Subject: Worm gear reducer for indexing tables and slow conveyors

Hello,

We build indexing tables, welding chucks and short conveyors. We need a right-angle worm gear reducer that takes a servo motor directly and turns a through shaft slowly, either way. We expect 20,000 a year.

The motor turns at 1,400 rpm, and its drive is limited to 3.75 N m. We need about 14 rpm and at least 160 N m. The load must stay put when the motor is off. With the input held, lost motion at the output should be under 20 arcminutes, measured cold. The driven shaft can see 3 kN of radial load at the box's side face.

Two motors must fit, both with a 19 mm shaft and 6 mm key:
- 80 mm square: pilot 70 x 3, M6 screws on a 90 circle, shaft 35 long.
- 110 mm square: pilot 95 x 3, M8 bolts on a circle of 115 or 130, shaft 40 long.

The driven shaft is 28 mm with an 8 mm key, in a hub 120 long. The motor sits above it. Our frames fix these faces, measured from the output axis:
- Feet 86 below and top 119 above, each with 11.5 holes on 120 (along the motor) x 90.
- Ends at 87, with 11.5 holes 90 apart, 60 below at both ends and 93 above at the end away from the motor.
- Both sides 57 from the middle: spigot 95 h8, eight M8 on 115.

Without the motor, keep within 230 long, 240 high and 10 kg, so that one fitter can lift it. It works indoors at up to 40 °C, in dust and coolant splash, for up to an hour at full load. Nobody will change its oil.

You have the usual gearbox works: turning, milling, gear cutting, grinding, heat treatment, fabrication and paint, with foundries, forges, moulders and bearing stockists nearby.

Regards

The designer's answer:

**What 100:1 asks of the teeth**

From 1,400 to 14 rpm is 100:1. The motor's 3.75 N m would give 375 N m without losses, so the 160 N m asked for needs 43% efficiency. With a mesh friction of 0.045 I expect about 51% in the teeth and 49% after bearings and seals. I therefore rate the box at 3.75 × 100 × 0.49, or about 185 N m, and size everything for that. The output is then 271 W of the motor's 550 W, and about 280 W becomes heat.

I use one thread on the worm and 100 teeth on the wheel. Two threads would need 200 teeth, each half the size, in the same wheel. At 75 mm centres the module is 1.25, with pitch diameters of 25 and 125. The lead angle is atan(1.25/25) = 2.86°, well under the 5.7° friction angle of a resting mesh at a friction of 0.1, so a load at rest can't start the worm turning.

The tooth force is 185/0.0625 = 2,960 N. It acts along the worm as thrust, with 2,960 × tan 20° = 1,080 N pushing the gears apart. I estimate 360 MPa on the flanks against 425 allowed, and 80 MPa of root shear against 92. Root shear falls with the cube of the size, so a 63 mm box would see 80 × (75/63)³ = 135 MPa. That settles 75.

The wheel is throated: its teeth wrap the worm and touch it along lines. The worm's tip cylinder overlaps the rim over 17.3 mm, so I make the bronze 22 wide.

**A worm that takes the motor shaft**

A coupling between motor and worm needs a stub and the 35 mm motor shaft end to end outside the seal. With a 25 mm stub, the box grows to 87 + 86 + 7 + 60 = 240 mm, over the 230 allowed. Instead I bore the worm's nose 19 mm for the motor shaft. The nose is 35 mm outside, which leaves 4.8 mm at the keyway's corners, and carries the front bearing and the seal lip.

The worm is nitrided 31CrMoV9. Carburising needs a quench, which distorts the thread, and we can't grind threads. Nitriding needs no quench, so the flanks are polished as cut. Taking the thrust couple and the side force together, bending is under 70 N m. On the 21.4 mm neck that is about 73 MPa.

The worm runs in two taper roller bearings, 32007 in front and 30205 behind. Thrust one way goes into the front flange and its six M6 screws, about 500 N each. The other way it goes through a shim and a circlip into the case.

**Bronze only where it slides**

An all-bronze wheel would take more than three times the tin bronze. I make a grey iron hub with the output sleeve in one piece, and pour a CuSn12 rim round it. A plain press fit on the 96 mm disc would lose 0.05 mm of grip at 70 °C of warming, because bronze grows more than iron. So twelve lugs carry the torque, at about 310 N each. They are 10 wide inside a 22 mm rim, so they also stop it sliding sideways.

Two 6010 ball bearings carry the sleeve, 83 mm apart. With 3 kN at the side face plus the tooth forces, the nearer one carries about 5.5 kN. At 14 rpm that is over 60,000 hours.

**Getting a wrapped wheel and its worm into one case**

A case split through the output axis would cut both output bearing seats and put a long joint under the oil. I keep the case whole and open one side with a 134 mm bore, which the 129 mm wheel passes through. A cover closes it and carries the second output bearing. Its spigot has 0.08 mm of play, so it moves that bearing by 0.04 at most.

The worm can't slide straight in, because its 32 mm rear collar would hit the wheel. It enters through the front bore with its tail raised 4°, then swings down into the throat.

Case, cover and flange are A380 aluminium. They make up roughly a third of the 8.8 kg. Iron, at 2.7 times the density, would take the box past 10 kg. At 20,000 a year they are pressure die castings, with draft on every pull, cored pockets round the bosses and 0.5 mm of stock on the machined faces. The feet are 8 mm thick, since thicker ones risk voids. Fins under the belly, up both ends and on top help shed the heat.

**Two motors on one face**

The flange is 110 mm square. The large motor sits on its front face, with its pilot in a 95 mm recess and its bolts in four diagonal slots that cover circles of 110 to 132. The small motor drops 4 mm into the recess, onto a 70 mm pilot bore and four M6 threads on 90. Its corners would hit the recess's rim, so I cut an 81 mm square relief through it. The shafts enter the worm by 29 and 30 mm.

**Oil and assembly**

The rim moves at only 0.1 m/s, too slow to splash. I fill 0.65 l of synthetic VG 320, to about 53 mm above the output axis, where the lowest worm-bearing rollers dip. The wheel carries oil up to the thread. Bought parts are the bearings, lip seals, rear cap, O-rings, shims, circlip, screws and three M16 plugs with copper rings. The top plug is a vent, and its head stays 0.5 mm below the top face.

The order is:
1. The wheel goes in with its bearings and the shim that centres the throat, then the cover.
2. The worm goes in with its front cone, then the front cup and the flange.
3. The rear bearing is pressed on, and a shim pack and circlip set 0.05 to 0.10 mm of end play.
4. Seals, cap, plugs and oil follow.

**Check against the brief**

- Speed: met, 14 rpm.
- 160 N m: met by calculation at 185, to be tested. The same test sets the drive's limit: 3.75 N m at 49%, and less if the box runs better, so that the output stays at 185.
- Holding at rest: not yet met, and still to be tested. The lead angle holds a load from standstill, but vibration, or a load still turning when the motor goes off, could keep it moving. It is no safety brake. The servo therefore needs a spring-applied holding brake of at least 185/100 = 1.85 N m, enough even without friction in the teeth, which makes the motor longer and dearer. The motor is the buyer's, so they must still confirm that it comes with such a brake. The model that follows has neither this brake nor the guard asked for below, and the box can't be released without both.
- Lost motion: met cold by sum. Backlash of 0.10, 0.03 more if the centres are 0.04 mm too far apart, worm end play of 0.10 and 0.04 of bearing clearance make 0.27 mm at 62.5 mm radius, or 15 arcminutes. The aluminium case outgrows the worm, so warming by 60 °C adds up to 0.09 mm of end play, and a little backlash.
- Radial load of 3 kN: met, as worked above.
- Motors, driven shaft and frame faces: met. On a 115 circle the large motor's M8 nuts clear the bosses behind the small motor's threads by under 1 mm, and only with a flat turned towards them, so they are held that way and go without washers. The flange stands 11 mm above the top face, so a plate overhead must stop short of it.
- Size: met without the guard, 200 long and 216 high. The guard has 30 and 24 mm left, and must be checked against them once drawn.
- Mass: met without the guard, 8.8 kg. The guard's own weight is still to be checked against the 1.2 kg left.
- An hour at full load at 40 °C: not yet met. I estimate up to 107 °C on the case, which is hard on nitrile seals and burns a hand. All rubber parts are therefore fluororubber, which costs more but stands 150 °C. The case still needs a perforated guard over the faces that the frame doesn't use. Those differ from frame to frame, and a driven part may run close to a side face, so the buyer has to say which faces each machine leaves free. The guard's fixing, gap and openings then have to be worked out, so that it stays cool enough to touch and lets the heat out. The hour is then to be tested with the guard on, as it holds heat in.
- Dust, splash and no oil change: to be tested. The O-rings are squeezed 22%, and the shaft seals have dust lips.
- 20,000 a year: not yet met for the wheel teeth. Our hobber cuts only straight across, and five-axis milling takes three hours a wheel, or 60,000 machine hours a year. We need a hobber with radial feed; the tooth shape stays. In 4,000 hours a year it has 12 minutes a wheel, and a trial cut must show whether one machine is enough.

The weakest part is the rear worm bearing. At full load, always in the direction that loads it, I expect about 5,000 hours, against 26,000 for the front one. I accept that for work that turns both ways in bursts, but not for a conveyor running one way all day. Such a conveyor must have its motor at whichever end sends the thrust to the front bearing. The bronze doesn't fuse to the iron either, so the lugs alone hold the rim, and that join needs a torque test.

design.py (build123d, millimetres) builds the pieces and their assembly, and ends with product, the parts list, where each made piece names the folder of its shop programs. Its other words: bodies: what moves as one, the first standing still; joins: how the copies of a body hold; joints: a tree, each at 0 in the pose drawn; flexible: thin and springy; couples: gears, screws, belts and cables; order: each copy with the way it comes from, and how far; show: about six seconds of the product at work; stands: false if it is held, hung or bolted down; mounted: what a wall, door or bench holds; yearly: how many are made in a year; spec: the ratings, loads, sizes and flows of such a product; turn: leaves its place by turning; fills: oil, gas, sand, potting or vacuum in a vessel, not drawn.

FILE: design.py
"""Size 075 worm gear reducer, 100:1, with a square servo flange."""
import math
from functools import cache

from build123d import *


# Case, about the output axis (worm box 075)
CENTRES = 75
BASE, TOP, END, SIDE = 86, 119, 87, 56  # to the pads' faces and the frames' edges
PAD_RISE, PAD_W, PAD_L = 2, 24, 42
BOLT_HOLE, BOLT_X, BOLT_Y, BOLT_LOW, BOLT_HIGH = 11.5, 45, 60, -60, 93
PAD_POCKET, PAD_POCKET_AT, PAD_BOSS_R = (36, 17), 4, 9.5  # an end pad is sunk round its hole's boss
LEG_PANELS = {-1: [(-41, 66), (70, 115)], 1: [(-41, 74)]}  # front and rear: from, to
FRAME_WALL, FRAME_FLOOR = 6, 31
BELLY_R, BELLY_SIDE, BELLY_TOP = 71, 26, 103  # the waist between the frames
BAY_END, BAY_LOW, BAY_TOP, BAY_FLOOR = 66, 55, 99, 16  # where the sides are cored down to the worm's tube
DRUM_R, DRUM_FACE = 72, 49
FINS, FIN_PITCH, FIN_TIP, FIN_ROOT, FIN_TAPER, FIN_CORNER = 7, 8.5, 1.8, 3.4, 36, 8
TOP_FINS, TOP_FIN_H = 5, 11
TUBE_RIBS = [(20, 33, -50, 54), (10, 38, -43, 43),  # above the worm's axis, crest, from, to
             *[(z, 41, *span) for z in (0, -10, -20) for span in ((-80, -42), (42, 80))]]
TUBE_LUG = (69.5, 103.5)  # bosses in the upper rear corners
WORM_FACE, BOSS_R, TUBE_R, WAIST_R = 86, 43, 33, 31.5  # the flange's seat, and the worm's tube behind it
STOCK, DRAFT, CORE_DRAFT = 0.5, 1.5, 3  # die castings

# Side faces (worm box 075: spigot 95 h8, 8 x M8 x 14 on 115)
STAR_FACE, STAR_D, STAR_PCD, STAR_N, STAR_THREAD = 57, 140, 115, 8, (8, 1.25, 14)
SCALLOP_AT, SCALLOP_R = 95, 36
STAR_POCKET = [(49, 1.5), (52, 1.5), (54.5, 6), (64.5, 6), (53, 18.5), (46, 17.5), (48.5, 8.5)]
SPIGOT_D, SPIGOT_FACE, GUTTER = 94.98, 60, (39, 44.5)
WALL_IN, WALL_WEB = 34, 45.5  # a side wall's inner face, and its pockets' floor
COVER_SEAT, COVER_R, COVER_BORE, LOBE_R, COVER_THREAD = 43, 73, 134, 6.5, (6, 1, 11.5)
COVER_PLAY, FLANGE_PLAY, SCREW_HOLE, LEAD_IN = 0.08, 0.03, 6.6, 0.8
CORD, GLAND_W, GLAND_DEPTH, GLAND_AT, CORD_LEAD_IN = 2, 2.7, 1.55, 4, 1.6  # O-rings on the spigots

# Servo flange, from its seat on the case
FLANGE_W, FLANGE_R, FLANGE_H, PLATE_T, NECK_R, FLANGE_FLOOR = 110, 6, 27, 10, 41, 6
RECESS_D, RECESS_DEPTH, RECESS_RIM, FLANGE_RIM = 95, 4, 2, 2.5
SLOT_W, SLOT_FROM, SLOT_TO = 8.5, 55, 66
RIB_W, RIB_ANGLE, SLOT_RIB_W = 3, 21, 16
ARC_R, ARC_W = 40, 3.5
ARCS = [(16, 21), (76, 28), (143, 21)]  # start, angle; those beside the motor's threads stop 3 short of them
FLANGE_PCD, FLANGE_N, NOTCH_R, SEAL_BOSS_R = 74, 6, 6, 29.5
FLANGE_SPIGOT, BOSS_BACK, BOSS_POCKET = 8, 56.5, (34, 40)
CAGE_D, CAGE_ROOM = 54.5, 2  # the spigot clears the front bearing's cage
FLANGE_THREAD, THREAD_SUNK = (6, 1, 20), 6  # the thread starts behind a cast counterbore
PILOT_D, PILOT_DEPTH, PILOT_LEAD_IN = 70, 4, 0.5  # servo 80 input: pilot 70
SERVO_PCD, SERVO_THREAD, SERVO_W, SERVO_R = 90, (6, 1, 12), 81, 7.5

# Bought parts: bore, outside, width
FRONT_BEARING, REAR_BEARING, WHEEL_BEARING = (35, 62, 18), (25, 52, 16.25), (50, 80, 16)
INPUT_SEAL, OUTPUT_SEAL, SEAL_SUNK = (35, 52, 7), (50, 72, 8), 0.5
SHIM, WHEEL_SHIM = (45, 52, 2), (70, 79, 0.5)
CAP_D, CAP_W, CUP_WAY_D = 55, 8, 52.2  # the cap stops on a shoulder, and the rear cup passes freely behind it
CLIP_T, CLIP_GROOVE, CLIP_SLOT, CLIP_BACK = 2, 55, 2.15, 64  # DIN 472
PORT_THREAD, PORT_BOSS_R, PORT_FACE_D, PORT_PIN, WASHER_T = (16, 1.5, 23), 13, 24, 11.5, 1.5  # DIN 908
FILL_Z, DRAIN_Z = 113.5, -80  # the plugs stay below the pads
REAR_PORT_Y, REAR_PORT_Z = 77, 21  # filler or drain when the worm stands upright
END_PLAY, WHEEL_PLAY = 0.05, 0.04  # set by the shims
TIGHT, SEAL_TIGHT = 0.02, 0.3  # journals m6, seals to DIN 3760; the outer rings slide into H7 seats

# Gears: one right-hand start
MODULE, TEETH, PRESSURE, BACKLASH, TIP_ROOM = 1.25, 100, 20, 0.1, 0.4  # in the worm's axial section (DIN 3975, form ZA)
LEAD, WHEEL_R = round(math.pi * MODULE, 3), MODULE * TEETH / 2
WORM_R = CENTRES - WHEEL_R
WORM_TIP, WORM_ROOT = WORM_R + MODULE, WORM_R - 1.25 * MODULE
ROOT_W = LEAD / 2 - 2.5 * MODULE * math.tan(math.radians(PRESSURE))
THREAD_L, RAMP, NECK_D, NECK_END = 36, 5, 21.4, 30
FRONT_COLLAR_D, REAR_COLLAR_D, FRONT_COLLAR, REAR_COLLAR = 42, 32, 47, 39
WORM_TAIL, CENTRE_DEPTH, WORM_TILT = 60, 4, 4
RIM_R, RIM_W, RIM_BEVEL, TOOTH_L, DISC_R, SHOULDER_D = 64.5, 22, 2.5, 18, 48, 57
LUGS, LUG_W, LUG_R = 12, 10, 5.5

# Keyed hubs 19 and 28 (DIN 6885): bore, keyway, across bore and keyway
INPUT_HUB, OUTPUT_HUB = (19, 6, 21.8), (28, 8, 31.3)
WORM_NOSE, NOSE_LEAD_IN, KEY_ANGLE = 103, 1.5, 36
KEYWAY_L, RELIEF_D, RELIEF_W, INPUT_DRILL = 41, 26, 5, 18
LAND, CHAMBER_D, CHAMBER_END = 40, 36, 16

FRONT_CUP = WORM_FACE - FLANGE_SPIGOT  # the cups' backs and the worm's shoulders, from the middle
REAR_CUP = CLIP_BACK - CLIP_T - SHIM[2] - END_PLAY
FRONT_SHOULDER, REAR_SHOULDER = FRONT_CUP - FRONT_BEARING[2], REAR_CUP - REAR_BEARING[2]
FRONT_SEAT_END, REAR_SEAT_END = 58, 43
BEARING_FLOOR, CAP_FLOOR = WALL_IN + WHEEL_BEARING[2], END - SEAL_SUNK - CAP_W
HUB_SHOULDER = WALL_IN - WHEEL_SHIM[2] - WHEEL_PLAY / 2
SEAL_BOSS_TOP, SERVO_SEAT = FLANGE_FLOOR + 1, FLANGE_H - RECESS_DEPTH

# Places on the case; z points out of it
CLOSED, OPEN = Plane.YZ.location, Rot(0, 0, 180) * Plane.YZ.location
FRONT, REAR = Pos(0, 0, CENTRES) * Rot(90, 0, 0), Pos(0, 0, CENTRES) * Rot(-90, 0, 0)
PORTS = [Pos(0, 0, FILL_Z), Pos(0, REAR_PORT_Y, REAR_PORT_Z) * Rot(-90, 0, 0), Pos(0, 0, DRAIN_Z) * Rot(180, 0, 0)]
END_PADS = [Plane((x, way * END, z), x_dir=(0, 0, z), z_dir=(0, way, 0)).location
            for way, z in ((-1, BOLT_LOW), (1, BOLT_LOW), (1, BOLT_HIGH)) for x in (-BOLT_X, BOLT_X)]
FLAT_PADS = [Plane((x, y, z), z_dir=(0, 0, z)).location
             for z in (-BASE, TOP) for y in (-BOLT_Y, BOLT_Y) for x in (-BOLT_X, BOLT_X)]
STAR_HOLES = PolarLocations(STAR_PCD / 2, STAR_N).locations
COVER_HOLES = PolarLocations(COVER_R, STAR_N, 180 / STAR_N).locations
FLANGE_HOLES = PolarLocations(FLANGE_PCD / 2, FLANGE_N).locations
SERVO_HOLES = PolarLocations(SERVO_PCD / 2, 4, 45).locations
ON_BASE, OUTWARD = (Align.CENTER, Align.CENTER, Align.MIN), (Align.MIN, Align.CENTER)


def turned(*outline):
    """A body of revolution about z, from (radius, z) corners."""
    with BuildPart() as body:
        with BuildSketch(Plane.XZ):
            Polygon(*outline, align=None)
        revolve(axis=Axis.Z)
    return body.part


def ring(bore, outside, start, end):
    return turned((bore / 2, start), (outside / 2, start), (outside / 2, end), (bore / 2, end))


def seat(d, floor, mouth, lead_in=LEAD_IN):
    """A bore with a lead-in at its mouth."""
    return turned((0, floor), (d / 2, floor), (d / 2, mouth - lead_in), (d / 2 + lead_in * math.tan(math.pi / 6), mouth), (0, mouth))


def tap_drill(d, pitch, depth):
    """The drill for a blind thread, and how deep its point goes."""
    return round(d - pitch, 1), round(depth + 1.6 * pitch + 0.18 * (d - pitch), 1)


def tapped(d, pitch, depth):
    """A blind tapped hole, down from z = 0."""
    drill, tip = tap_drill(d, pitch, depth)
    return turned((0, 0), (d / 2, 0), (d / 2, -depth), (drill / 2, -depth), (drill / 2, 0.18 * drill - tip), (0, -tip))


def core_pin(d, pitch, depth):
    """The cored lead of such a hole."""
    drill, tip = tap_drill(d, pitch, depth)
    return turned((0, STOCK), (drill / 2 - 0.2, STOCK), (drill / 2 - 0.2 - min(tip / 28, 0.7), 1 - tip), (0, 1 - tip))


def down(z):
    """A sketch plane for pockets that are sunk from z."""
    return Plane((0, 0, z), x_dir=(1, 0, 0), z_dir=(0, 0, -1))


def spigot_cut(bore, play, length):
    """What is turned off a spigot under the face z = 0: face, O-ring gland, lead-in and end."""
    r, floor = (bore - play) / 2, bore / 2 - GLAND_DEPTH
    near, far = GLAND_W / 2 - GLAND_AT, -GLAND_W / 2 - GLAND_AT
    return turned((r + 20, 0), (r, 0), (r, near), (floor, near), (floor, far), (r, far), (r, 0.5 - length),
                  (r - 0.5, -length), (0, -length), (0, -length - 2), (r + 20, -length - 2))


@cache
def star_boss():
    """The eight-pointed side face of housing and cover, as cast."""
    high = STAR_FACE + STOCK - DRUM_FACE
    with BuildPart() as boss:
        with BuildSketch(Plane.XY.offset(DRUM_FACE)) as star:
            Circle(STAR_D / 2)
            with PolarLocations(SCALLOP_AT, STAR_N, 180 / STAR_N):
                Circle(SCALLOP_R, mode=Mode.SUBTRACT)
            fillet([v for v in star.vertices() if abs(v.Y) > 1], 2)
        extrude(amount=high, taper=DRAFT)
        with BuildSketch(Plane.XY.offset(STAR_FACE)):
            Circle(SPIGOT_D / 2 + STOCK)
        extrude(amount=SPIGOT_FACE + STOCK - STAR_FACE, taper=CORE_DRAFT)
        with BuildSketch(mode=Mode.PRIVATE) as pair:
            Polygon(*STAR_POCKET, align=None)
            fillet(pair.vertices(), 1)
            mirror(about=Plane.XZ)
        with BuildSketch(down(STAR_FACE + STOCK)):
            with PolarLocations(0, STAR_N):
                add(pair.sketch)
        extrude(amount=high - STOCK, taper=CORE_DRAFT, mode=Mode.SUBTRACT)
        with BuildSketch(down(SPIGOT_FACE + STOCK)) as gutter:
            Circle(GUTTER[1])
            Circle(GUTTER[0], mode=Mode.SUBTRACT)
            with PolarLocations(0, STAR_N):
                Rectangle(STAR_D / 2, 2, align=OUTWARD, mode=Mode.SUBTRACT)
            fillet(gutter.vertices(), 1)
        extrude(amount=7, taper=CORE_DRAFT, mode=Mode.SUBTRACT)
    return boss.part


def wall_core(radius, mouth, draft):
    """The cored room inside a side wall, round the bearing's ring and eight ribbed bosses."""
    bearing, seal = WHEEL_BEARING[1] / 2 - 0.3, OUTPUT_SEAL[1] / 2 - 0.3
    floor, end, corner = BEARING_FLOOR - STOCK, SPIGOT_FACE + STOCK, radius - (WALL_WEB - mouth) * math.tan(math.radians(draft))
    with BuildPart() as core:
        add(turned((0, mouth), (radius, mouth), (corner, WALL_WEB), (0, WALL_WEB)))
        with BuildSketch(down(WALL_WEB)), Locations(STAR_HOLES):
            Circle(6.4)
            Rectangle(32, 4)
        extrude(amount=8.5, taper=CORE_DRAFT, mode=Mode.SUBTRACT)
        add(turned((0, WALL_WEB), (bearing + 5, WALL_WEB), (bearing + 4.4, WALL_IN), (0, WALL_IN)), mode=Mode.SUBTRACT)
        add(turned((0, WALL_IN), (bearing, WALL_IN), (bearing - STOCK, floor), (seal, floor), (seal - STOCK, end), (0, end)))
        with Locations((0, 0, STAR_FACE)), Locations(STAR_HOLES):
            add(core_pin(*STAR_THREAD))
    return core.part


@cache
def side_cuts():
    """What is machined off a side wall: face, spigot, bearing and seal seats, tapped holes."""
    with BuildPart() as cuts:
        add(ring(SPIGOT_D, STAR_D + 2, STAR_FACE, SPIGOT_FACE))
        add(ring(0, STAR_D + 2, SPIGOT_FACE, SPIGOT_FACE + 1))
        add(seat(OUTPUT_SEAL[1], BEARING_FLOOR, SPIGOT_FACE))
        add(Rot(180, 0, 0) * seat(WHEEL_BEARING[1], -BEARING_FLOOR, -WALL_IN))
        with Locations((0, 0, STAR_FACE)), Locations(STAR_HOLES):
            add(tapped(*STAR_THREAD))
    return cuts.part


def lobed_disc(start, end, draft=DRAFT):
    """The outline of the cover and of its seat, with a lobe for each screw."""
    with BuildPart() as disc:
        with BuildSketch(Plane.XY.offset(start)) as outline:
            Circle(COVER_R)
            with Locations(COVER_HOLES):
                Circle(LOBE_R)
            fillet([v for v in outline.vertices() if abs(v.Y) > 1 and Vector(v).length < COVER_R + 0.01], 3)
        extrude(amount=end - start, taper=draft)
    return disc.part


def hull(inset=0):
    """Two side frames and the waist between them, still solid."""
    with BuildPart() as body:
        for x, back in ((SIDE, PAD_RISE), (SIDE - PAD_W, PAD_RISE), (BELLY_SIDE, END - BELLY_R), (BELLY_SIDE - 1, END / 2)):
            with BuildSketch(Plane.YZ.offset(x + inset / 3)), Locations((0, (TOP - BASE) / 2)):
                Rectangle(2 * (END - back - inset), TOP + BASE - 2 * (back + inset))
        loft(ruled=True)
        mirror(about=Plane.YZ)
        with BuildSketch(Plane.YZ):
            Circle(BELLY_R - inset)
            y, low, high = BELLY_R - inset, BAY_LOW - 4 + inset, BELLY_TOP - inset
            Polygon((0, low - 2), (y, low), (y, high), (-y, high), (-y, low - 5), (0, low - 32), align=None)
        extrude(amount=BELLY_SIDE + 2, both=True)
    return body.part


def belly_fins():
    """Cooling fins down the front, under the waist and up the rear."""
    tip, low = END - PAD_RISE - 1, BASE - PAD_RISE - 1
    with BuildPart() as fin:
        with BuildSketch(Plane.YZ):
            half = [(tip - FIN_CORNER, -low), (tip, FIN_CORNER - low), (tip, 0), (tip - 2 * FIN_CORNER, FIN_CORNER)]
            Polygon(*half, *[(-y, z) for y, z in reversed(half)], align=None)
        extrude(amount=FIN_ROOT, both=True)
        for plane, edge in ((Plane.XY, tip), (Plane.XZ, low)):  # it thins toward its edges
            with BuildSketch(plane):
                half = [(FIN_TIP / 2, -edge), (FIN_ROOT / 2, FIN_TAPER - edge), (FIN_ROOT / 2, edge - FIN_TAPER), (FIN_TIP / 2, edge)]
                Polygon(*half, *[(-x, y) for x, y in reversed(half)], align=None)
            extrude(amount=END, both=True, mode=Mode.INTERSECT)
    return [Pos((k - FINS // 2) * FIN_PITCH) * fin.part for k in range(FINS)]


def worm_cores():
    """The cored room for the worm, from the front and from the rear."""
    front, rear, mouth = FRONT_BEARING[1] / 2 - 0.3, REAR_BEARING[1] / 2 - 0.3, WORM_FACE + STOCK
    return [FRONT * turned((0, mouth), (front, mouth), (front - 0.9, 48), (27.8, 40), (26.4, -REAR_SEAT_END), (0, -REAR_SEAT_END)),
            REAR * turned((0, END + STOCK), (rear, END + STOCK), (rear - 0.8, REAR_SEAT_END), (0, REAR_SEAT_END))]


@cache
def housing_casting():
    with BuildPart() as case:
        add(hull())
        # corner pads; the upper front one has no end face, since the flange stands there
        with BuildSketch(Plane.YZ.offset(SIDE - PAD_W), Plane.YZ.offset(-SIDE)):
            with Locations((0, (TOP - BASE) / 2)):
                with GridLocations(2 * END + STOCK - PAD_L, TOP + BASE + STOCK - PAD_L, 2, 2):
                    Rectangle(PAD_L + STOCK, PAD_L + STOCK)
            with Locations((PAD_RISE - END, 0)):
                Rectangle(PAD_L, 2 * TOP, align=(Align.MAX, Align.MIN), mode=Mode.SUBTRACT)
        extrude(amount=PAD_W)
        with BuildSketch(*[pad * down(STOCK).location for pad in END_PADS]) as pocket:
            with Locations((PAD_POCKET_AT, 0)):
                Rectangle(*PAD_POCKET)
            Circle(PAD_BOSS_R, mode=Mode.SUBTRACT)
            fillet([v for v in pocket.vertices() if abs(v.Y) > 1], 1.5)
        extrude(amount=4.5, taper=2 * CORE_DRAFT, mode=Mode.SUBTRACT)
        for way, panels in LEG_PANELS.items():
            for low, high in panels:
                with BuildSketch(Plane((0, way * (END - PAD_RISE), (low + high) / 2), x_dir=(1, 0, 0), z_dir=(0, -way, 0))):
                    with GridLocations(2 * BOLT_X, 0, 2, 1):
                        RectangleRounded(17, high - low, 3)
                extrude(amount=1.5, taper=20, mode=Mode.SUBTRACT)
        # the sunken sides, with ribs and a lug left standing
        with BuildPart(mode=Mode.SUBTRACT) as sunk:
            with BuildSketch(Plane((SIDE, 0, (TOP - BASE) / 2), x_dir=(0, -1, 0), z_dir=(-1, 0, 0))):
                RectangleRounded(2 * (END - PAD_RISE - FRAME_WALL), TOP + BASE - 2 * (PAD_RISE + FRAME_WALL), 2.8)
            extrude(amount=SIDE - FRAME_FLOOR, taper=DRAFT)
            fillet(sunk.edges().group_by(Axis.X)[0], 2)
            with BuildSketch(Plane((FRAME_FLOOR, 0, 0), x_dir=(0, -1, 0), z_dir=(-1, 0, 0))) as bay:
                Polygon((-BAY_END, BAY_LOW), (0, BAY_LOW), (BAY_END, BAY_LOW - 9), (BAY_END, BAY_TOP), (-BAY_END, BAY_TOP), align=None)
                Circle(COVER_R + 0.3, mode=Mode.SUBTRACT)
                fillet(bay.vertices(), 2)
            extrude(amount=FRAME_FLOOR - BAY_FLOOR, taper=DRAFT)
            for z, crest, start, end in TUBE_RIBS:
                foot = math.sqrt((WAIST_R - 2.5) ** 2 - z**2)
                with BuildSketch(Plane.YZ.offset(foot)), Locations(((start + end) / 2, CENTRES + z)):
                    SlotOverall(end - start, RIB_W)
                extrude(amount=crest - foot, taper=DRAFT, mode=Mode.SUBTRACT)
            (high, crest, *_), (low, *_) = TUBE_RIBS[:2]  # a web ties the two long ribs
            with BuildSketch(Plane.YZ.offset(BAY_FLOOR)), Locations((0, CENTRES + (high + low) / 2)):
                Rectangle(RIB_W, high - low)
            extrude(amount=crest - BAY_FLOOR, taper=DRAFT, mode=Mode.SUBTRACT)
            add(CLOSED * Pos(*TUBE_LUG, FRAME_FLOOR) * turned((0, -1), (5.2, -1), (5, 2.5), (3, 4.5), (0, 4.5)), mode=Mode.SUBTRACT)
            mirror(about=Plane.YZ)
        # the worm's tube with its flange boss
        front, rear = WORM_FACE + STOCK, -END - STOCK
        add(FRONT * turned((0, front), (BOSS_R, front), (BOSS_R + 0.6, BOSS_BACK), (TUBE_R + 1, BOSS_BACK - 1), (TUBE_R + 1, 47),
                           (WAIST_R, 38), (WAIST_R - 1, -48), (TUBE_R, -49.5), (TUBE_R - 0.7, rear), (0, rear)))
        add(belly_fins())
        with BuildSketch(Plane.XY.offset(BELLY_TOP)), GridLocations(FIN_PITCH, 0, TOP_FINS, 1):
            SlotOverall(2 * BELLY_R - 2, RIB_W, rotation=90)
        extrude(amount=TOP_FIN_H, taper=DRAFT)
        with Locations(PORTS):
            add(turned((0, STOCK), (PORT_BOSS_R, STOCK), (PORT_BOSS_R + 0.5, -20), (0, -20)))
        # the closed side's drum, and the cover's seat
        with BuildSketch(Plane.YZ.offset(FRAME_FLOOR - 1)):
            Circle(DRUM_R)
        extrude(amount=DRUM_FACE - FRAME_FLOOR + 1, taper=DRAFT)
        fillet(case.edges().filter_by(GeomType.CIRCLE).filter_by_position(Axis.X, DRUM_FACE - 0.1, DRUM_FACE + 0.1), 1.2)
        add(CLOSED * star_boss())
        add(OPEN * lobed_disc(FRAME_FLOOR - 1.5, COVER_SEAT + STOCK))
        # the rooms for wheel and worm
        add(CLOSED * wall_core(COVER_BORE / 2 - 0.3, -COVER_SEAT - 1, 1), mode=Mode.SUBTRACT)
        add(worm_cores(), mode=Mode.SUBTRACT)
        with BuildSketch(FRONT * down(front).location) as pockets:  # between the flange's screws
            Circle(BOSS_POCKET[1])
            Circle(BOSS_POCKET[0], mode=Mode.SUBTRACT)
            with Locations(FLANGE_HOLES):
                Rectangle(12, 12, mode=Mode.SUBTRACT)
            fillet(pockets.vertices(), 1.5)
        extrude(amount=front - BOSS_BACK - 2, taper=2, mode=Mode.SUBTRACT)
        with Locations(FRONT * Pos(0, 0, WORM_FACE - THREAD_SUNK)), Locations(FLANGE_HOLES):
            add(core_pin(*FLANGE_THREAD), mode=Mode.SUBTRACT)
            Cone(SCREW_HOLE / 2 - 0.2, SCREW_HOLE / 2 + 0.1, THREAD_SUNK + STOCK, align=ON_BASE, mode=Mode.SUBTRACT)
        with Locations(OPEN * Pos(0, 0, COVER_SEAT)), Locations(COVER_HOLES):
            add(core_pin(*COVER_THREAD), mode=Mode.SUBTRACT)
        with Locations(PORTS):
            add(turned((0, 4), (7.1, 4), (6.4, -PORT_PIN), (0, -PORT_PIN)), mode=Mode.SUBTRACT)
    return case.part


def make_housing():
    with BuildPart() as case:
        add(housing_casting())
        with Locations((0, 0, -BASE)):
            Box(4 * SIDE, 2 * END, BASE + TOP, align=ON_BASE, mode=Mode.INTERSECT)  # the pads are faced
        with Locations(END_PADS + FLAT_PADS):
            Hole(BOLT_HOLE / 2, PAD_RISE + FRAME_WALL + 2)
        add(CLOSED * side_cuts(), mode=Mode.SUBTRACT)
        add(OPEN * lobed_disc(COVER_SEAT, COVER_SEAT + 1, draft=0), mode=Mode.SUBTRACT)
        add(OPEN * seat(COVER_BORE, WALL_IN - 1, COVER_SEAT, CORD_LEAD_IN), mode=Mode.SUBTRACT)
        with Locations(OPEN * Pos(0, 0, COVER_SEAT)), Locations(COVER_HOLES):
            add(tapped(*COVER_THREAD), mode=Mode.SUBTRACT)
        add(FRONT * ring(0, 2 * BOSS_R + 1, WORM_FACE, END), mode=Mode.SUBTRACT)
        add(FRONT * seat(FRONT_BEARING[1], FRONT_SEAT_END, WORM_FACE, CORD_LEAD_IN), mode=Mode.SUBTRACT)
        add(REAR * seat(CAP_D, CAP_FLOOR, END), mode=Mode.SUBTRACT)
        add(REAR * ring(0, CUP_WAY_D, CLIP_BACK, CAP_FLOOR), mode=Mode.SUBTRACT)
        add(REAR * ring(0, REAR_BEARING[1], REAR_SEAT_END - 1, CLIP_BACK), mode=Mode.SUBTRACT)
        add(REAR * ring(0, CLIP_GROOVE, CLIP_BACK - CLIP_SLOT, CLIP_BACK), mode=Mode.SUBTRACT)
        with Locations(FRONT * Pos(0, 0, WORM_FACE - THREAD_SUNK)), Locations(FLANGE_HOLES):
            add(tapped(*FLANGE_THREAD), mode=Mode.SUBTRACT)
        with Locations(PORTS):
            CounterBoreHole(PORT_THREAD[0] / 2, PORT_FACE_D / 2, 0, PORT_THREAD[2])
    return case.part


@cache
def cover_casting():
    spigot, end, face = COVER_BORE / 2 + STOCK, WALL_IN - STOCK, COVER_SEAT - STOCK
    with BuildPart() as cover:
        add(lobed_disc(face, DRUM_FACE))
        add(star_boss())
        add(turned((0, end), (spigot - 0.25, end), (spigot, face), (0, face)))
        add(wall_core(COVER_BORE / 2 - 4, end, CORE_DRAFT), mode=Mode.SUBTRACT)
        with BuildSketch(down(STAR_FACE + STOCK)), PolarLocations(STAR_D / 2 - 4.5, STAR_N):  # the points are cored
            Circle(1.8)
        extrude(amount=10, taper=CORE_DRAFT, mode=Mode.SUBTRACT)
    return cover.part


def make_side_cover():
    with BuildPart() as cover:
        add(cover_casting())
        add(side_cuts(), mode=Mode.SUBTRACT)
        with Locations((0, 0, COVER_SEAT)):
            add(spigot_cut(COVER_BORE, COVER_PLAY, COVER_SEAT - WALL_IN), mode=Mode.SUBTRACT)
        with Locations(COVER_HOLES):
            Hole(SCREW_HOLE / 2)
    return cover.part


@cache
def flange_casting():
    back, face, spigot, end = FLANGE_H - PLATE_T, FLANGE_H + STOCK, FRONT_BEARING[1] / 2 + STOCK, -FLANGE_SPIGOT - STOCK
    seal, boss = INPUT_SEAL[1] / 2 - 0.3, SEAL_BOSS_TOP + STOCK
    with BuildPart() as flange:
        with BuildSketch(Plane.XY.offset(back)):
            RectangleRounded(FLANGE_W, FLANGE_W, FLANGE_R)
        extrude(amount=face - back, taper=DRAFT)
        add(turned((0, end), (spigot - 0.25, end), (spigot, -STOCK), (NECK_R, -STOCK), (NECK_R + 0.3, back - 4), (NECK_R + 5.5, back), (0, back)))
        with BuildSketch(down(back)), Locations(FLANGE_HOLES):
            Circle(NOTCH_R + RIB_W)
        extrude(amount=back + STOCK, taper=DRAFT)
        with BuildSketch(down(back)), Locations(SERVO_HOLES):  # bosses for the motor's screws
            SlotOverall(14, 10.5, rotation=90)
        extrude(amount=10.5, taper=DRAFT)
        # four diagonal slots, and sixteen pockets between ribs
        with BuildSketch(down(face)), PolarLocations((SLOT_FROM + SLOT_TO) / 2, 4, 45):
            SlotCenterToCenter(SLOT_TO - SLOT_FROM, SLOT_W + 0.7)
        extrude(amount=face - back, taper=2, mode=Mode.SUBTRACT)
        with BuildSketch(down(face)) as pockets:
            Rectangle(FLANGE_W - 2 * FLANGE_RIM, FLANGE_W - 2 * FLANGE_RIM)
            Circle(RECESS_D / 2 + RECESS_RIM, mode=Mode.SUBTRACT)
            Rectangle(SERVO_W + 2 * RECESS_RIM, SERVO_W + 2 * RECESS_RIM, mode=Mode.SUBTRACT)
            for angle, width in ((0, RIB_W), (RIB_ANGLE, RIB_W), (-RIB_ANGLE, RIB_W), (45, SLOT_RIB_W)):
                with PolarLocations(0, 4, angle):
                    Rectangle(FLANGE_W, width, align=OUTWARD, mode=Mode.SUBTRACT)
            fillet(pockets.vertices(), 1)
        extrude(amount=PLATE_T - 2.5, taper=CORE_DRAFT, mode=Mode.SUBTRACT)
        # the recess, six arcs in its floor, and the throat with its notches for the screws
        with BuildSketch(down(face)):
            Circle(RECESS_D / 2 - STOCK)
            RectangleRounded(SERVO_W - 2 * STOCK, SERVO_W - 2 * STOCK, SERVO_R)
        extrude(amount=RECESS_DEPTH, taper=CORE_DRAFT, mode=Mode.SUBTRACT)
        with Locations((0, 0, SERVO_SEAT)), Locations(SERVO_HOLES):
            add(core_pin(*SERVO_THREAD), mode=Mode.SUBTRACT)
        with BuildSketch(down(SERVO_SEAT + STOCK)):
            for start, angle in ARCS:
                with BuildLine(mode=Mode.PRIVATE) as arc:
                    CenterArc((0, 0), ARC_R, start, angle)
                with PolarLocations(0, 2):
                    SlotArc(arc.wire(), ARC_W)
        extrude(amount=6, taper=CORE_DRAFT, mode=Mode.SUBTRACT)
        with BuildSketch(down(SERVO_SEAT + STOCK)):
            Circle(PILOT_D / 2 - 0.3)
            with Locations(FLANGE_HOLES), Locations(Rot(0, 0, 180)):
                Circle(NOTCH_R)
        extrude(amount=SERVO_SEAT + STOCK - FLANGE_FLOOR, taper=2, mode=Mode.SUBTRACT)
        add(turned((0, FLANGE_FLOOR), (SEAL_BOSS_R + 0.5, FLANGE_FLOOR), (SEAL_BOSS_R, boss), (0, boss)))
        with BuildPart():  # gussets
            with BuildSketch(Plane.XY.offset(FLANGE_FLOOR)), PolarLocations(SEAL_BOSS_R, FLANGE_N, 180 / FLANGE_N):
                Rectangle(NECK_R - SEAL_BOSS_R, RIB_W, align=OUTWARD)
            extrude(amount=SERVO_SEAT - FLANGE_FLOOR, taper=CORE_DRAFT)
            add(turned((SEAL_BOSS_R + 1, FLANGE_FLOOR), (PILOT_D / 2, FLANGE_FLOOR), (PILOT_D / 2, back + 2)), mode=Mode.INTERSECT)
        add(turned((0, end), (seal - STOCK, end), (seal, boss), (0, boss)), mode=Mode.SUBTRACT)
    return flange.part


def make_servo_flange():
    with BuildPart() as flange:
        add(flange_casting())
        add(spigot_cut(FRONT_BEARING[1], FLANGE_PLAY, FLANGE_SPIGOT), mode=Mode.SUBTRACT)
        split(bisect_by=Plane.XY.offset(FLANGE_H), keep=Keep.BOTTOM)
        with BuildSketch(down(FLANGE_H)):
            Circle(RECESS_D / 2)
            RectangleRounded(SERVO_W, SERVO_W, SERVO_R)
        extrude(amount=RECESS_DEPTH, mode=Mode.SUBTRACT)
        add(seat(PILOT_D, SERVO_SEAT - PILOT_DEPTH, SERVO_SEAT, PILOT_LEAD_IN), mode=Mode.SUBTRACT)
        add(ring(0, 2 * SEAL_BOSS_R + 1, SEAL_BOSS_TOP, SEAL_BOSS_TOP + 1), mode=Mode.SUBTRACT)
        add(seat(INPUT_SEAL[1], -FLANGE_SPIGOT, SEAL_BOSS_TOP), mode=Mode.SUBTRACT)
        add(ring(0, CAGE_D, -FLANGE_SPIGOT, CAGE_ROOM - FLANGE_SPIGOT), mode=Mode.SUBTRACT)
        with Locations(FLANGE_HOLES):
            Hole(SCREW_HOLE / 2)
        with Locations((0, 0, SERVO_SEAT)), Locations(SERVO_HOLES):
            add(tapped(*SERVO_THREAD), mode=Mode.SUBTRACT)
    return flange.part


def keyway(bore, width, across, start, end):
    with BuildPart() as slot:
        with BuildSketch(Plane.XY.offset(start)):
            Rectangle(across - bore / 2, width, align=OUTWARD)
        extrude(amount=end - start)
    return slot.part


def worm_outline(stock=0):
    """The worm from its nose to its tail, with stock on the journals and their shoulders."""
    front, rear = (FRONT_BEARING[0] + TIGHT) / 2 + stock, (REAR_BEARING[0] + TIGHT) / 2 + stock
    big, small, neck, half = FRONT_COLLAR_D / 2, REAR_COLLAR_D / 2, NECK_D / 2, THREAD_L / 2
    return [(front - NOSE_LEAD_IN, WORM_NOSE), (front, WORM_NOSE - 2 * NOSE_LEAD_IN), (front, FRONT_SHOULDER + stock), (big, FRONT_SHOULDER + stock),
            (big, FRONT_COLLAR), (neck, NECK_END), (neck, half + RAMP), (WORM_TIP, half), (WORM_TIP, -half), (neck, -half - RAMP),
            (neck, -NECK_END), (small, -REAR_COLLAR), (small, -REAR_SHOULDER - stock), (rear, -REAR_SHOULDER - stock),
            (rear, 1 - WORM_TAIL), (rear - 0.6, -WORM_TAIL)]


def make_worm_shaft():
    bore, relief, floor = INPUT_HUB[0] / 2, WORM_NOSE - KEYWAY_L, WORM_NOSE - KEYWAY_L - RELIEF_W
    flank, turns = 3 * math.tan(math.radians(PRESSURE)), math.ceil((THREAD_L / 2 + RAMP) / LEAD) + 1
    with BuildPart() as groove:  # one turn, placed so that the groove faces the wheel at z = 0
        with BuildLine():
            Helix(LEAD, LEAD, WORM_R, center=(0, 0, LEAD / 4))
        with BuildSketch(Plane.XZ), Locations((WORM_ROOT, LEAD / 4)):
            Polygon((0, -ROOT_W / 2), (3, -ROOT_W / 2 - flank), (3, ROOT_W / 2 + flank), (0, ROOT_W / 2), align=None)
        sweep(is_frenet=True)
    with BuildPart() as worm:
        add(turned((0, WORM_NOSE), *worm_outline(), (0, -WORM_TAIL)), rotation=(0, 0, 90))
        for k in range(-turns, turns):
            add(Pos(0, 0, k * LEAD) * groove.part, mode=Mode.SUBTRACT)
        add(seat(2 * bore, relief, WORM_NOSE), mode=Mode.SUBTRACT)
        add(ring(0, RELIEF_D, floor, relief), mode=Mode.SUBTRACT)  # the slotting tool runs out here
        add(ring(0, INPUT_DRILL, floor - 1, floor), mode=Mode.SUBTRACT)
        add(keyway(*INPUT_HUB, relief, WORM_NOSE), mode=Mode.SUBTRACT)
        add(turned((0, -WORM_TAIL), (CENTRE_DEPTH * math.tan(math.pi / 6), -WORM_TAIL), (0, CENTRE_DEPTH - WORM_TAIL)), mode=Mode.SUBTRACT)
    return worm.part


@cache
def hub_disc(width):
    """The hub's disc as cast, with the lugs that lock the bronze against turning and sliding."""
    with BuildPart() as disc:
        add(turned((0, 0), (DISC_R, 0), (DISC_R - width / 40, width / 2), (0, width / 2)))
        with PolarLocations(DISC_R - 1, LUGS, 180 / LUGS):
            Cone(LUG_R, LUG_R - 0.5, LUG_W / 2, align=ON_BASE)
        mirror(about=Plane.XY)
    return disc.part


def sleeve_outline(stock=0):
    """One end of the output sleeve, from its nose to the disc, with stock on the journal and its shoulder."""
    journal = (WHEEL_BEARING[0] + TIGHT) / 2 + stock
    return [(journal - 0.6, SPIGOT_FACE), (journal, SPIGOT_FACE - 1.5), (journal, HUB_SHOULDER + stock), (SHOULDER_D / 2, HUB_SHOULDER + stock),
            (SHOULDER_D / 2, RIM_W / 2 + 3), (SHOULDER_D / 2 + 3, RIM_W / 2)]


def make_wheel_hub():
    with BuildPart() as hub:
        add(turned((0, SPIGOT_FACE), *sleeve_outline(), (0, RIM_W / 2)))
        mirror(about=Plane.XY)
        add(hub_disc(RIM_W))
        with BuildPart(mode=Mode.SUBTRACT):  # a land at each end, and a cored chamber between them
            add(seat(OUTPUT_HUB[0], 0, SPIGOT_FACE))
            add(turned((0, 0), (CHAMBER_D / 2, 0), (CHAMBER_D / 2, CHAMBER_END), (OUTPUT_HUB[0] / 2, SPIGOT_FACE - LAND), (0, SPIGOT_FACE - LAND)))
            mirror(about=Plane.XY)
        add(keyway(*OUTPUT_HUB, -SPIGOT_FACE, SPIGOT_FACE), mode=Mode.SUBTRACT)
    return hub.part


def wheel_flank(z, rise, side):
    """The point of a tooth that the worm touches, in the section z off the middle, rise inside the worm's tip."""
    slope, pitch = math.tan(math.radians(PRESSURE)), LEAD / math.tau
    below = math.sqrt(WORM_TIP**2 - z**2) - rise  # under the worm's axis
    r = math.hypot(below, z)
    thread = side * (LEAD / 4 + BACKLASH / 2 - (r - WORM_R) * slope) + pitch * math.atan2(z, below)
    contact = (below - WORM_R) / (side * slope * below / r + pitch * z / r**2)  # here its normal meets the pitch line
    return Vector(CENTRES - below, contact).rotate(Axis.Z, math.degrees((thread - contact) / WHEEL_R))


def make_wheel_rim():
    """A throated wheel: its teeth wrap the worm and touch it along lines."""
    half, edge = RIM_W / 2, RIM_R - RIM_BEVEL
    with BuildPart() as gap:
        for k in range(-5, 6):
            z = k / 10 * TOOTH_L
            depth = 2.4 * MODULE * (1 - (z / half) ** 2)
            left, right = ([wheel_flank(z, rise, side) for rise in (-TIP_ROOM / 4, depth / 2, depth)] for side in (-1, 1))
            root = (left[0] + right[0]).normalized() * (CENTRES - math.sqrt((WORM_TIP + TIP_ROOM) ** 2 - z**2))
            with BuildSketch(Plane.XY.offset(z)):
                with BuildLine():
                    ThreePointArc(*left)
                    Line(left[-1], right[-1])
                    ThreePointArc(*right[::-1])
                    ThreePointArc(right[0], root, left[0])
                make_face()
        loft()
    with BuildPart() as rim:
        with BuildSketch(Plane.XZ):
            Polygon((0, -half), (edge, -half), (RIM_R, RIM_BEVEL - half), (RIM_R, half - RIM_BEVEL), (edge, half), (0, half), align=None)
            with Locations((CENTRES, 0)):
                Circle(WORM_R - MODULE, mode=Mode.SUBTRACT)
        revolve(axis=Axis.Z)
        add(hub_disc(RIM_W), mode=Mode.SUBTRACT)
        with PolarLocations(0, TEETH, 180 / TEETH):
            add(gap.part, mode=Mode.SUBTRACT)
    return rim.part


# Bought parts
def make_cup(bore, outside, width):
    """The outer ring of a taper roller bearing, its back on z = 0."""
    r, cup = outside / 2, 0.8 * width
    return turned((r - 5.4, 0), (r - 0.8, 0), (r, 0.8), (r, cup), (r - 5.4 + cup / 4, cup))


def make_cone(bore, outside, width):
    r, race, rib = bore / 2, outside / 2 - 5.44, 0.8 * width
    return turned((r, 1.25), (r + 3.5, 1.25), (r + 3.5, 2), (race + 0.5, 2), (race + rib / 4, rib), (r + 7, rib),
                  (r + 7, width), (r + 1, width), (r, width - 1))


def make_ball_ring(bore, outside, ball, balls):
    with BuildPart() as race:
        add(ring(bore, outside, 0, WHEEL_BEARING[2]))
        chamfer(race.edges().filter_by(GeomType.CIRCLE), 0.6)
        with Locations((0, 0, WHEEL_BEARING[2] / 2)):
            Torus(sum(WHEEL_BEARING[:2]) / 4, ball / 2, mode=balls)
    return race.part


def make_seal(bore, outside, width):
    """DIN 3760 AS, its air side on z = 0."""
    r, out = bore / 2, (outside + SEAL_TIGHT) / 2
    with BuildPart() as seal:
        add(turned((r, 1), (r + 1.5, 0), (out - 0.7, 0), (out, 0.7), (out, width - 0.7), (out - 0.7, width), (out - 2.5, width),
                   (out - 2.5, 2.2), (r + 2.8, 2.2), (r + 2.8, width - 0.4), (r + 1.7, width - 0.4), (r, width - 2), (r + 1.5, 2.2), (r, 1.5)))
        with PolarLocations((r + out) / 2, 12):
            Box(3, 1.2, 1, mode=Mode.SUBTRACT)  # moulded dents in its face
    return seal.part


def make_end_cap():
    r = (CAP_D + SEAL_TIGHT) / 2
    return turned((0, 0), (r - 0.7, 0), (r, 0.7), (r, CAP_W - 0.7), (r - 0.7, CAP_W), (r - 2, CAP_W), (r - 2, 2), (0, 2))


def make_circlip():
    r = CLIP_GROOVE / 2
    with BuildPart() as clip:
        with BuildSketch():
            Circle(r)
            with Locations((0, -1)):
                Circle(r - 3.7, mode=Mode.SUBTRACT)
            with Locations((0, -r)):
                Rectangle(18, 14)
                Rectangle(7.6, 16, mode=Mode.SUBTRACT)
            Circle(r, mode=Mode.INTERSECT)
            with Locations((-6.3, 4.5 - r), (6.3, 4.5 - r)):
                Circle(1.25, mode=Mode.SUBTRACT)
        extrude(amount=CLIP_T)
    return clip.part


def make_screw(d, length, head_d, head_h, key, socket):
    """A socket cap screw or screw plug."""
    with BuildPart() as screw:
        add(turned((0, -length), (0.4 * d, -length), (d / 2, 0.1 * d - length), (d / 2, 0), (head_d / 2, 0),
                   (head_d / 2, head_h - 0.5), (head_d / 2 - 0.5, head_h), (0, head_h)))
        with BuildSketch(down(head_h)):
            RegularPolygon(key / 2, 6, major_radius=False)
        extrude(amount=socket, mode=Mode.SUBTRACT)
    return screw.part


def make_vent_plug(d, length, key, head_h):
    with BuildPart() as plug:
        with BuildSketch():
            RegularPolygon(key / 2, 6, major_radius=False)
        extrude(amount=head_h)
        add(turned((1.5, -length), (0.4 * d, -length), (d / 2, 0.1 * d - length), (d / 2, 0), (1.5, 0)))
        Cylinder(1.5, 2 * (head_h - 0.8), mode=Mode.SUBTRACT)
        with Locations((0, 0, head_h / 2)):
            Cylinder(0.75, 2 * key, rotation=(90, 0, 0), mode=Mode.SUBTRACT)
    return plug.part

AXIS = Pos(0, 0, BASE)
WORM, TAIL, FLANGE = AXIS * FRONT, AXIS * REAR, AXIS * FRONT * Pos(0, 0, WORM_FACE)
WHEEL, COVER = AXIS * CLOSED * Rot(0, 0, 90 + KEY_ANGLE), AXIS * OPEN
SIDES, INWARD = [AXIS * CLOSED, COVER], Rot(180, 0, 0)

if __name__ == "__main__":
    inner_ring = make_ball_ring(WHEEL_BEARING[0], 59.6, 8.8, Mode.SUBTRACT)
    outer_ring = make_ball_ring(60, WHEEL_BEARING[1], 8.7, Mode.ADD)
    output_seal, washer = make_seal(*OUTPUT_SEAL), ring(16.2, 19.9, 0, WASHER_T)
    flange_screw, cover_screw = make_screw(6, 25, 10, 6, 5, 3.3), make_screw(6, 16, 10, 6, 5, 3.3)
    plug, vent_plug = make_screw(16, 12, 21, 3, 8, 7.5), make_vent_plug(16, 12, 22, 3.5)
    shim, wheel_shim = (ring(bore, outside - 0.1, 0, thick) for bore, outside, thick in (SHIM, WHEEL_SHIM))
    assembly = Compound(children=[
        AXIS * make_housing(),  # Housing-1
        COVER * make_side_cover(),  # Side cover-1
        FLANGE * make_servo_flange(),  # Servo flange-1
        WORM * make_worm_shaft(),  # Worm shaft-1
        WHEEL * make_wheel_hub(),  # Wheel hub-1
        WHEEL * make_wheel_rim(),  # Wheel rim-1
        WORM * Pos(0, 0, FRONT_CUP) * INWARD * make_cup(*FRONT_BEARING),  # Front bearing outer ring-1
        WORM * Pos(0, 0, FRONT_CUP) * INWARD * make_cone(*FRONT_BEARING),  # Front bearing inner ring-1
        TAIL * Pos(0, 0, REAR_CUP) * INWARD * make_cup(*REAR_BEARING),  # Rear bearing outer ring-1
        TAIL * Pos(0, 0, REAR_CUP) * INWARD * make_cone(*REAR_BEARING),  # Rear bearing inner ring-1
        *[side * Pos(0, 0, HUB_SHOULDER) * outer_ring for side in SIDES],  # Output bearing outer ring
        *[side * Pos(0, 0, HUB_SHOULDER) * inner_ring for side in SIDES],  # Output bearing inner ring
        TAIL * Pos(0, 0, REAR_CUP + END_PLAY) * shim,  # Shim ring-1
        *[side * Pos(0, 0, BEARING_FLOOR) * INWARD * wheel_shim for side in SIDES],  # Wheel shim
        TAIL * Pos(0, 0, CLIP_BACK - CLIP_T) * make_circlip(),  # Circlip-1
        TAIL * Pos(0, 0, END - SEAL_SUNK) * INWARD * make_end_cap(),  # End cap-1
        FLANGE * Pos(0, 0, SEAL_BOSS_TOP - SEAL_SUNK) * INWARD * make_seal(*INPUT_SEAL),  # Input seal-1
        *[side * Pos(0, 0, SPIGOT_FACE - SEAL_SUNK) * INWARD * output_seal for side in SIDES],  # Output seal
        FLANGE * Pos(0, 0, -GLAND_AT) * Torus((FRONT_BEARING[1] - GLAND_DEPTH) / 2, CORD / 2),  # Flange O-ring-1
        COVER * Pos(0, 0, COVER_SEAT - GLAND_AT) * Torus((COVER_BORE - GLAND_DEPTH) / 2, CORD / 2),  # Cover O-ring-1
        *[FLANGE * Pos(0, 0, FLANGE_FLOOR) * hole * flange_screw for hole in FLANGE_HOLES],  # Flange screw
        *[COVER * Pos(0, 0, DRUM_FACE) * hole * cover_screw for hole in COVER_HOLES],  # Cover screw
        *[AXIS * port * washer for port in PORTS],  # Sealing ring
        AXIS * PORTS[0] * Pos(0, 0, WASHER_T) * vent_plug,  # Vent plug-1
        *[AXIS * port * Pos(0, 0, WASHER_T) * plug for port in PORTS[1:]],  # Oil plug
    ])


def copies(name, count):
    return [f"{name}-{k + 1}" for k in range(count)]


RACE = {"material": "bearing steel 100Cr6", "finish": "ground steel"}
FKM = {"material": "rubber FKM", "finish": "black rubber"}  # the case may reach 107 °C
PLUG = {"material": "mild steel S235", "finish": "zinc steel", "grams": 22,
        "threads": [{"male": True, "d": 16, "pitch": 1.5, "from": [0, 0, 0], "to": [0, 0, -12]}]}
LEFT, RIGHT, AHEAD, BEHIND, UP, DOWN = [-1, 0, 0], [1, 0, 0], [0, -1, 0], [0, 1, 0], [0, 0, 1], [0, 0, -1]

product = {
    "name": "Worm gear speed reducer 075, 100:1, with servo flange",
    "yearly": 20000,
    "pieces": {
        "Housing": {"folder": "housing", "material": "aluminium A380", "finish": "#aebbc6 paint"},
        "Side cover": {"folder": "side_cover", "material": "aluminium A380", "finish": "#aebbc6 paint"},
        "Servo flange": {"folder": "servo_flange", "material": "aluminium A380", "finish": "aluminium"},
        "Worm shaft": {"folder": "worm_shaft", "material": "nitriding steel 31CrMoV9", "finish": "steel"},
        "Wheel hub": {"folder": "wheel_hub", "material": "cast iron GJL-300", "finish": "cast iron"},
        "Wheel rim": {"folder": "wheel_rim", "material": "bronze CuSn12", "finish": "bronze"},
        "Front bearing outer ring": {"bought": "taper roller bearing 32007, 35 x 62 x 18", "grams": 72, **RACE},
        "Front bearing inner ring": {"bought": "taper roller bearing 32007, 35 x 62 x 18", "grams": 150, **RACE},
        "Rear bearing outer ring": {"bought": "taper roller bearing 30205, 25 x 52 x 16.25", "grams": 50, **RACE},
        "Rear bearing inner ring": {"bought": "taper roller bearing 30205, 25 x 52 x 16.25", "grams": 100, **RACE},
        "Output bearing outer ring": {"bought": "deep groove ball bearing 6010 C3, 50 x 80 x 16", "grams": 170, **RACE},
        "Output bearing inner ring": {"bought": "deep groove ball bearing 6010 C3, 50 x 80 x 16", "grams": 90, **RACE},
        "Shim ring": {"bought": "bearing shim ring 45 x 52 x 2, steel", "material": "spring steel", "finish": "steel", "grams": 8},
        "Wheel shim": {"bought": "bearing shim ring 70 x 79 x 0.5, steel", "material": "spring steel", "finish": "steel", "grams": 4},
        "Circlip": {"bought": "bore circlip DIN 472 52 x 2, groove 55 x 2.15", "material": "spring steel",
                    "finish": "blackened spring steel", "grams": 9, "flexible": True},
        # the cap and the shaft seals are steel cases under a thin rubber skin, not solid rubber
        "End cap": {"bought": "sealing end cap 55 x 8, fkm on a steel case", "grams": 28, **FKM},
        "Input seal": {"bought": "rotary shaft seal 35 x 52 x 7, type AS, fkm", "grams": 18, **FKM},
        "Output seal": {"bought": "rotary shaft seal 50 x 72 x 8, type AS, fkm", "grams": 37, **FKM},
        "Flange O-ring": {"bought": "ORING 58x2", **FKM},
        "Cover O-ring": {"bought": "ORING 130x2", **FKM},
        "Flange screw": {"bought": "ISO4762 M6x25", "finish": "yellow zinc steel"},
        "Cover screw": {"bought": "ISO4762 M6x16", "finish": "yellow zinc steel"},
        "Sealing ring": {"bought": "flat sealing ring DIN 7603 16 x 20 x 1.5, copper, for M16", "material": "copper", "finish": "copper", "grams": 1.4},
        "Vent plug": {"bought": "breather screw plug M16x1.5 with splash guard and filter, steel, hexagon head 22", **PLUG},
        "Oil plug": {"bought": "screw plug DIN908 M16x1.5, steel, hexagon socket 8", **PLUG},
    },
    "bodies": {"case": ["Housing-1"],
               "worm": ["Worm shaft-1", "Front bearing inner ring-1", "Rear bearing inner ring-1"],
               "wheel": ["Wheel hub-1", "Wheel rim-1", *copies("Output bearing inner ring", 2)]},
    "joins": [["Wheel rim-1", "Wheel hub-1", "overmould"],  # the bronze is cast round the hub's lugs
              *[[f"{end} bearing inner ring-1", "Worm shaft-1", "press"] for end in ("Front", "Rear")],
              *[[name, "Wheel hub-1", "press"] for name in copies("Output bearing inner ring", 2)],
              ["Output seal-1", "Housing-1", "press"], ["Output seal-2", "Side cover-1", "press"],
              ["Input seal-1", "Servo flange-1", "press"], ["End cap-1", "Housing-1", "press"], ["Circlip-1", "Housing-1", "snap"]],
    "joints": [{"name": "input", "type": "hinge", "on": "case", "moves": "worm", "at": [0, 0, BASE + CENTRES], "axis": BEHIND},
               {"name": "output", "type": "hinge", "on": "case", "moves": "wheel", "at": [0, 0, BASE], "axis": RIGHT}],
    "couples": [{"follows": "output", "drive": "input", "ratio": 1 / TEETH, "between": ["Wheel rim-1", "Worm shaft-1"]}],
    "order": [
        {"put": ["Housing-1"]},
        {"put": ["Wheel shim-1"], "from": LEFT, "travel": 115},  # picked to centre the throat under the worm within 0.05
        {"group": "wheel", "steps": [
            {"put": ["Wheel hub-1"]},
            {"put": ["Wheel rim-1"], "from": LEFT, "travel": 75},  # not slid on: cast in place, before the hub is ground
            {"put": ["Output bearing inner ring-1", "Output bearing outer ring-1"], "from": RIGHT, "travel": 30},
            {"put": ["Output bearing inner ring-2", "Output bearing outer ring-2"], "from": LEFT, "travel": 30}]},
        {"put": ["@wheel"], "from": LEFT, "travel": 125},
        {"group": "cover", "steps": [
            {"put": ["Side cover-1"]},
            {"put": ["Wheel shim-2"], "from": RIGHT, "travel": 20},  # picked for up to 0.05 of end play
            {"put": ["Cover O-ring-1"], "from": RIGHT, "travel": 10}]},
        {"put": ["@cover"], "from": LEFT, "travel": 35},
        {"put": copies("Cover screw", STAR_N), "from": LEFT, "travel": 30},  # with thread-locking sealant
        {"group": "worm", "steps": [{"put": ["Worm shaft-1"]}, {"put": ["Front bearing inner ring-1"], "from": AHEAD, "travel": 50}]},
        {"put": ["@worm"], "from": AHEAD, "travel": 170,  # its tail passes over the wheel, then it is swung down into the throat
         "turn": {"at": [0, -FRONT_SHOULDER, BASE + CENTRES], "axis": RIGHT, "angle": WORM_TILT}},
        {"put": ["Front bearing outer ring-1"], "from": AHEAD, "travel": 45},
        {"group": "flange", "steps": [{"put": ["Servo flange-1"]}, {"put": ["Flange O-ring-1"], "from": BEHIND, "travel": 10}]},
        {"put": ["@flange"], "from": AHEAD, "travel": 35},
        {"put": copies("Flange screw", FLANGE_N), "from": AHEAD, "travel": 45},  # with thread-locking sealant
        {"put": ["Rear bearing inner ring-1", "Rear bearing outer ring-1"], "from": BEHIND, "travel": 50},  # the worm's nose stands on the press
        {"put": ["Shim ring-1"], "from": BEHIND, "travel": 30},
        {"put": ["Circlip-1"], "from": BEHIND, "travel": 30},
        {"put": ["Output seal-1"], "from": RIGHT, "travel": 15},  # both over a fitting cone, with a stepped drift
        {"put": ["Output seal-2"], "from": LEFT, "travel": 15},
        {"put": ["Input seal-1"], "from": AHEAD, "travel": 35},
        {"put": ["End cap-1"], "from": BEHIND, "travel": 15},
        *[{"put": [name], "from": way, "travel": 25}
          for way, names in ((DOWN, ["Sealing ring-3", "Oil plug-2"]), (BEHIND, ["Sealing ring-2", "Oil plug-1"]),
                             (UP, ["Sealing ring-1", "Vent plug-1"])) for name in names],
    ],
    "show": [{"move": {"input": 18000}, "seconds": 7, "steady": True}],
    "fills": [{"in": "Housing-1", "of": "synthetic gear oil VG 320", "litres": 0.65}],  # for life, by measure: the worm's lowest rollers dip
    "stands": False, "mounted": ["Housing-1"],
    "spec": {"size": [2 * SPIGOT_FACE, END + WORM_FACE + FLANGE_H, BASE + CENTRES + FLANGE_W / 2], "grams": 8800,
             "mates": [["Housing-1", "worm box 075"], ["Side cover-1", "worm box 075"], ["Wheel hub-1", "keyed hub 28"],
                       ["Worm shaft-1", "keyed hub 19"], ["Servo flange-1", "servo 80 input"]],
             "work": [{"drive": "input", "by": "motor", "out": "output", "newtons": 185000, "rated": 3750}],  # 0.55 kW at 1400 rpm
             "loads": [{"joint": "output", "newton_metres": 185}]},  # this size's rating; a servo's peak torque is limited to it
}
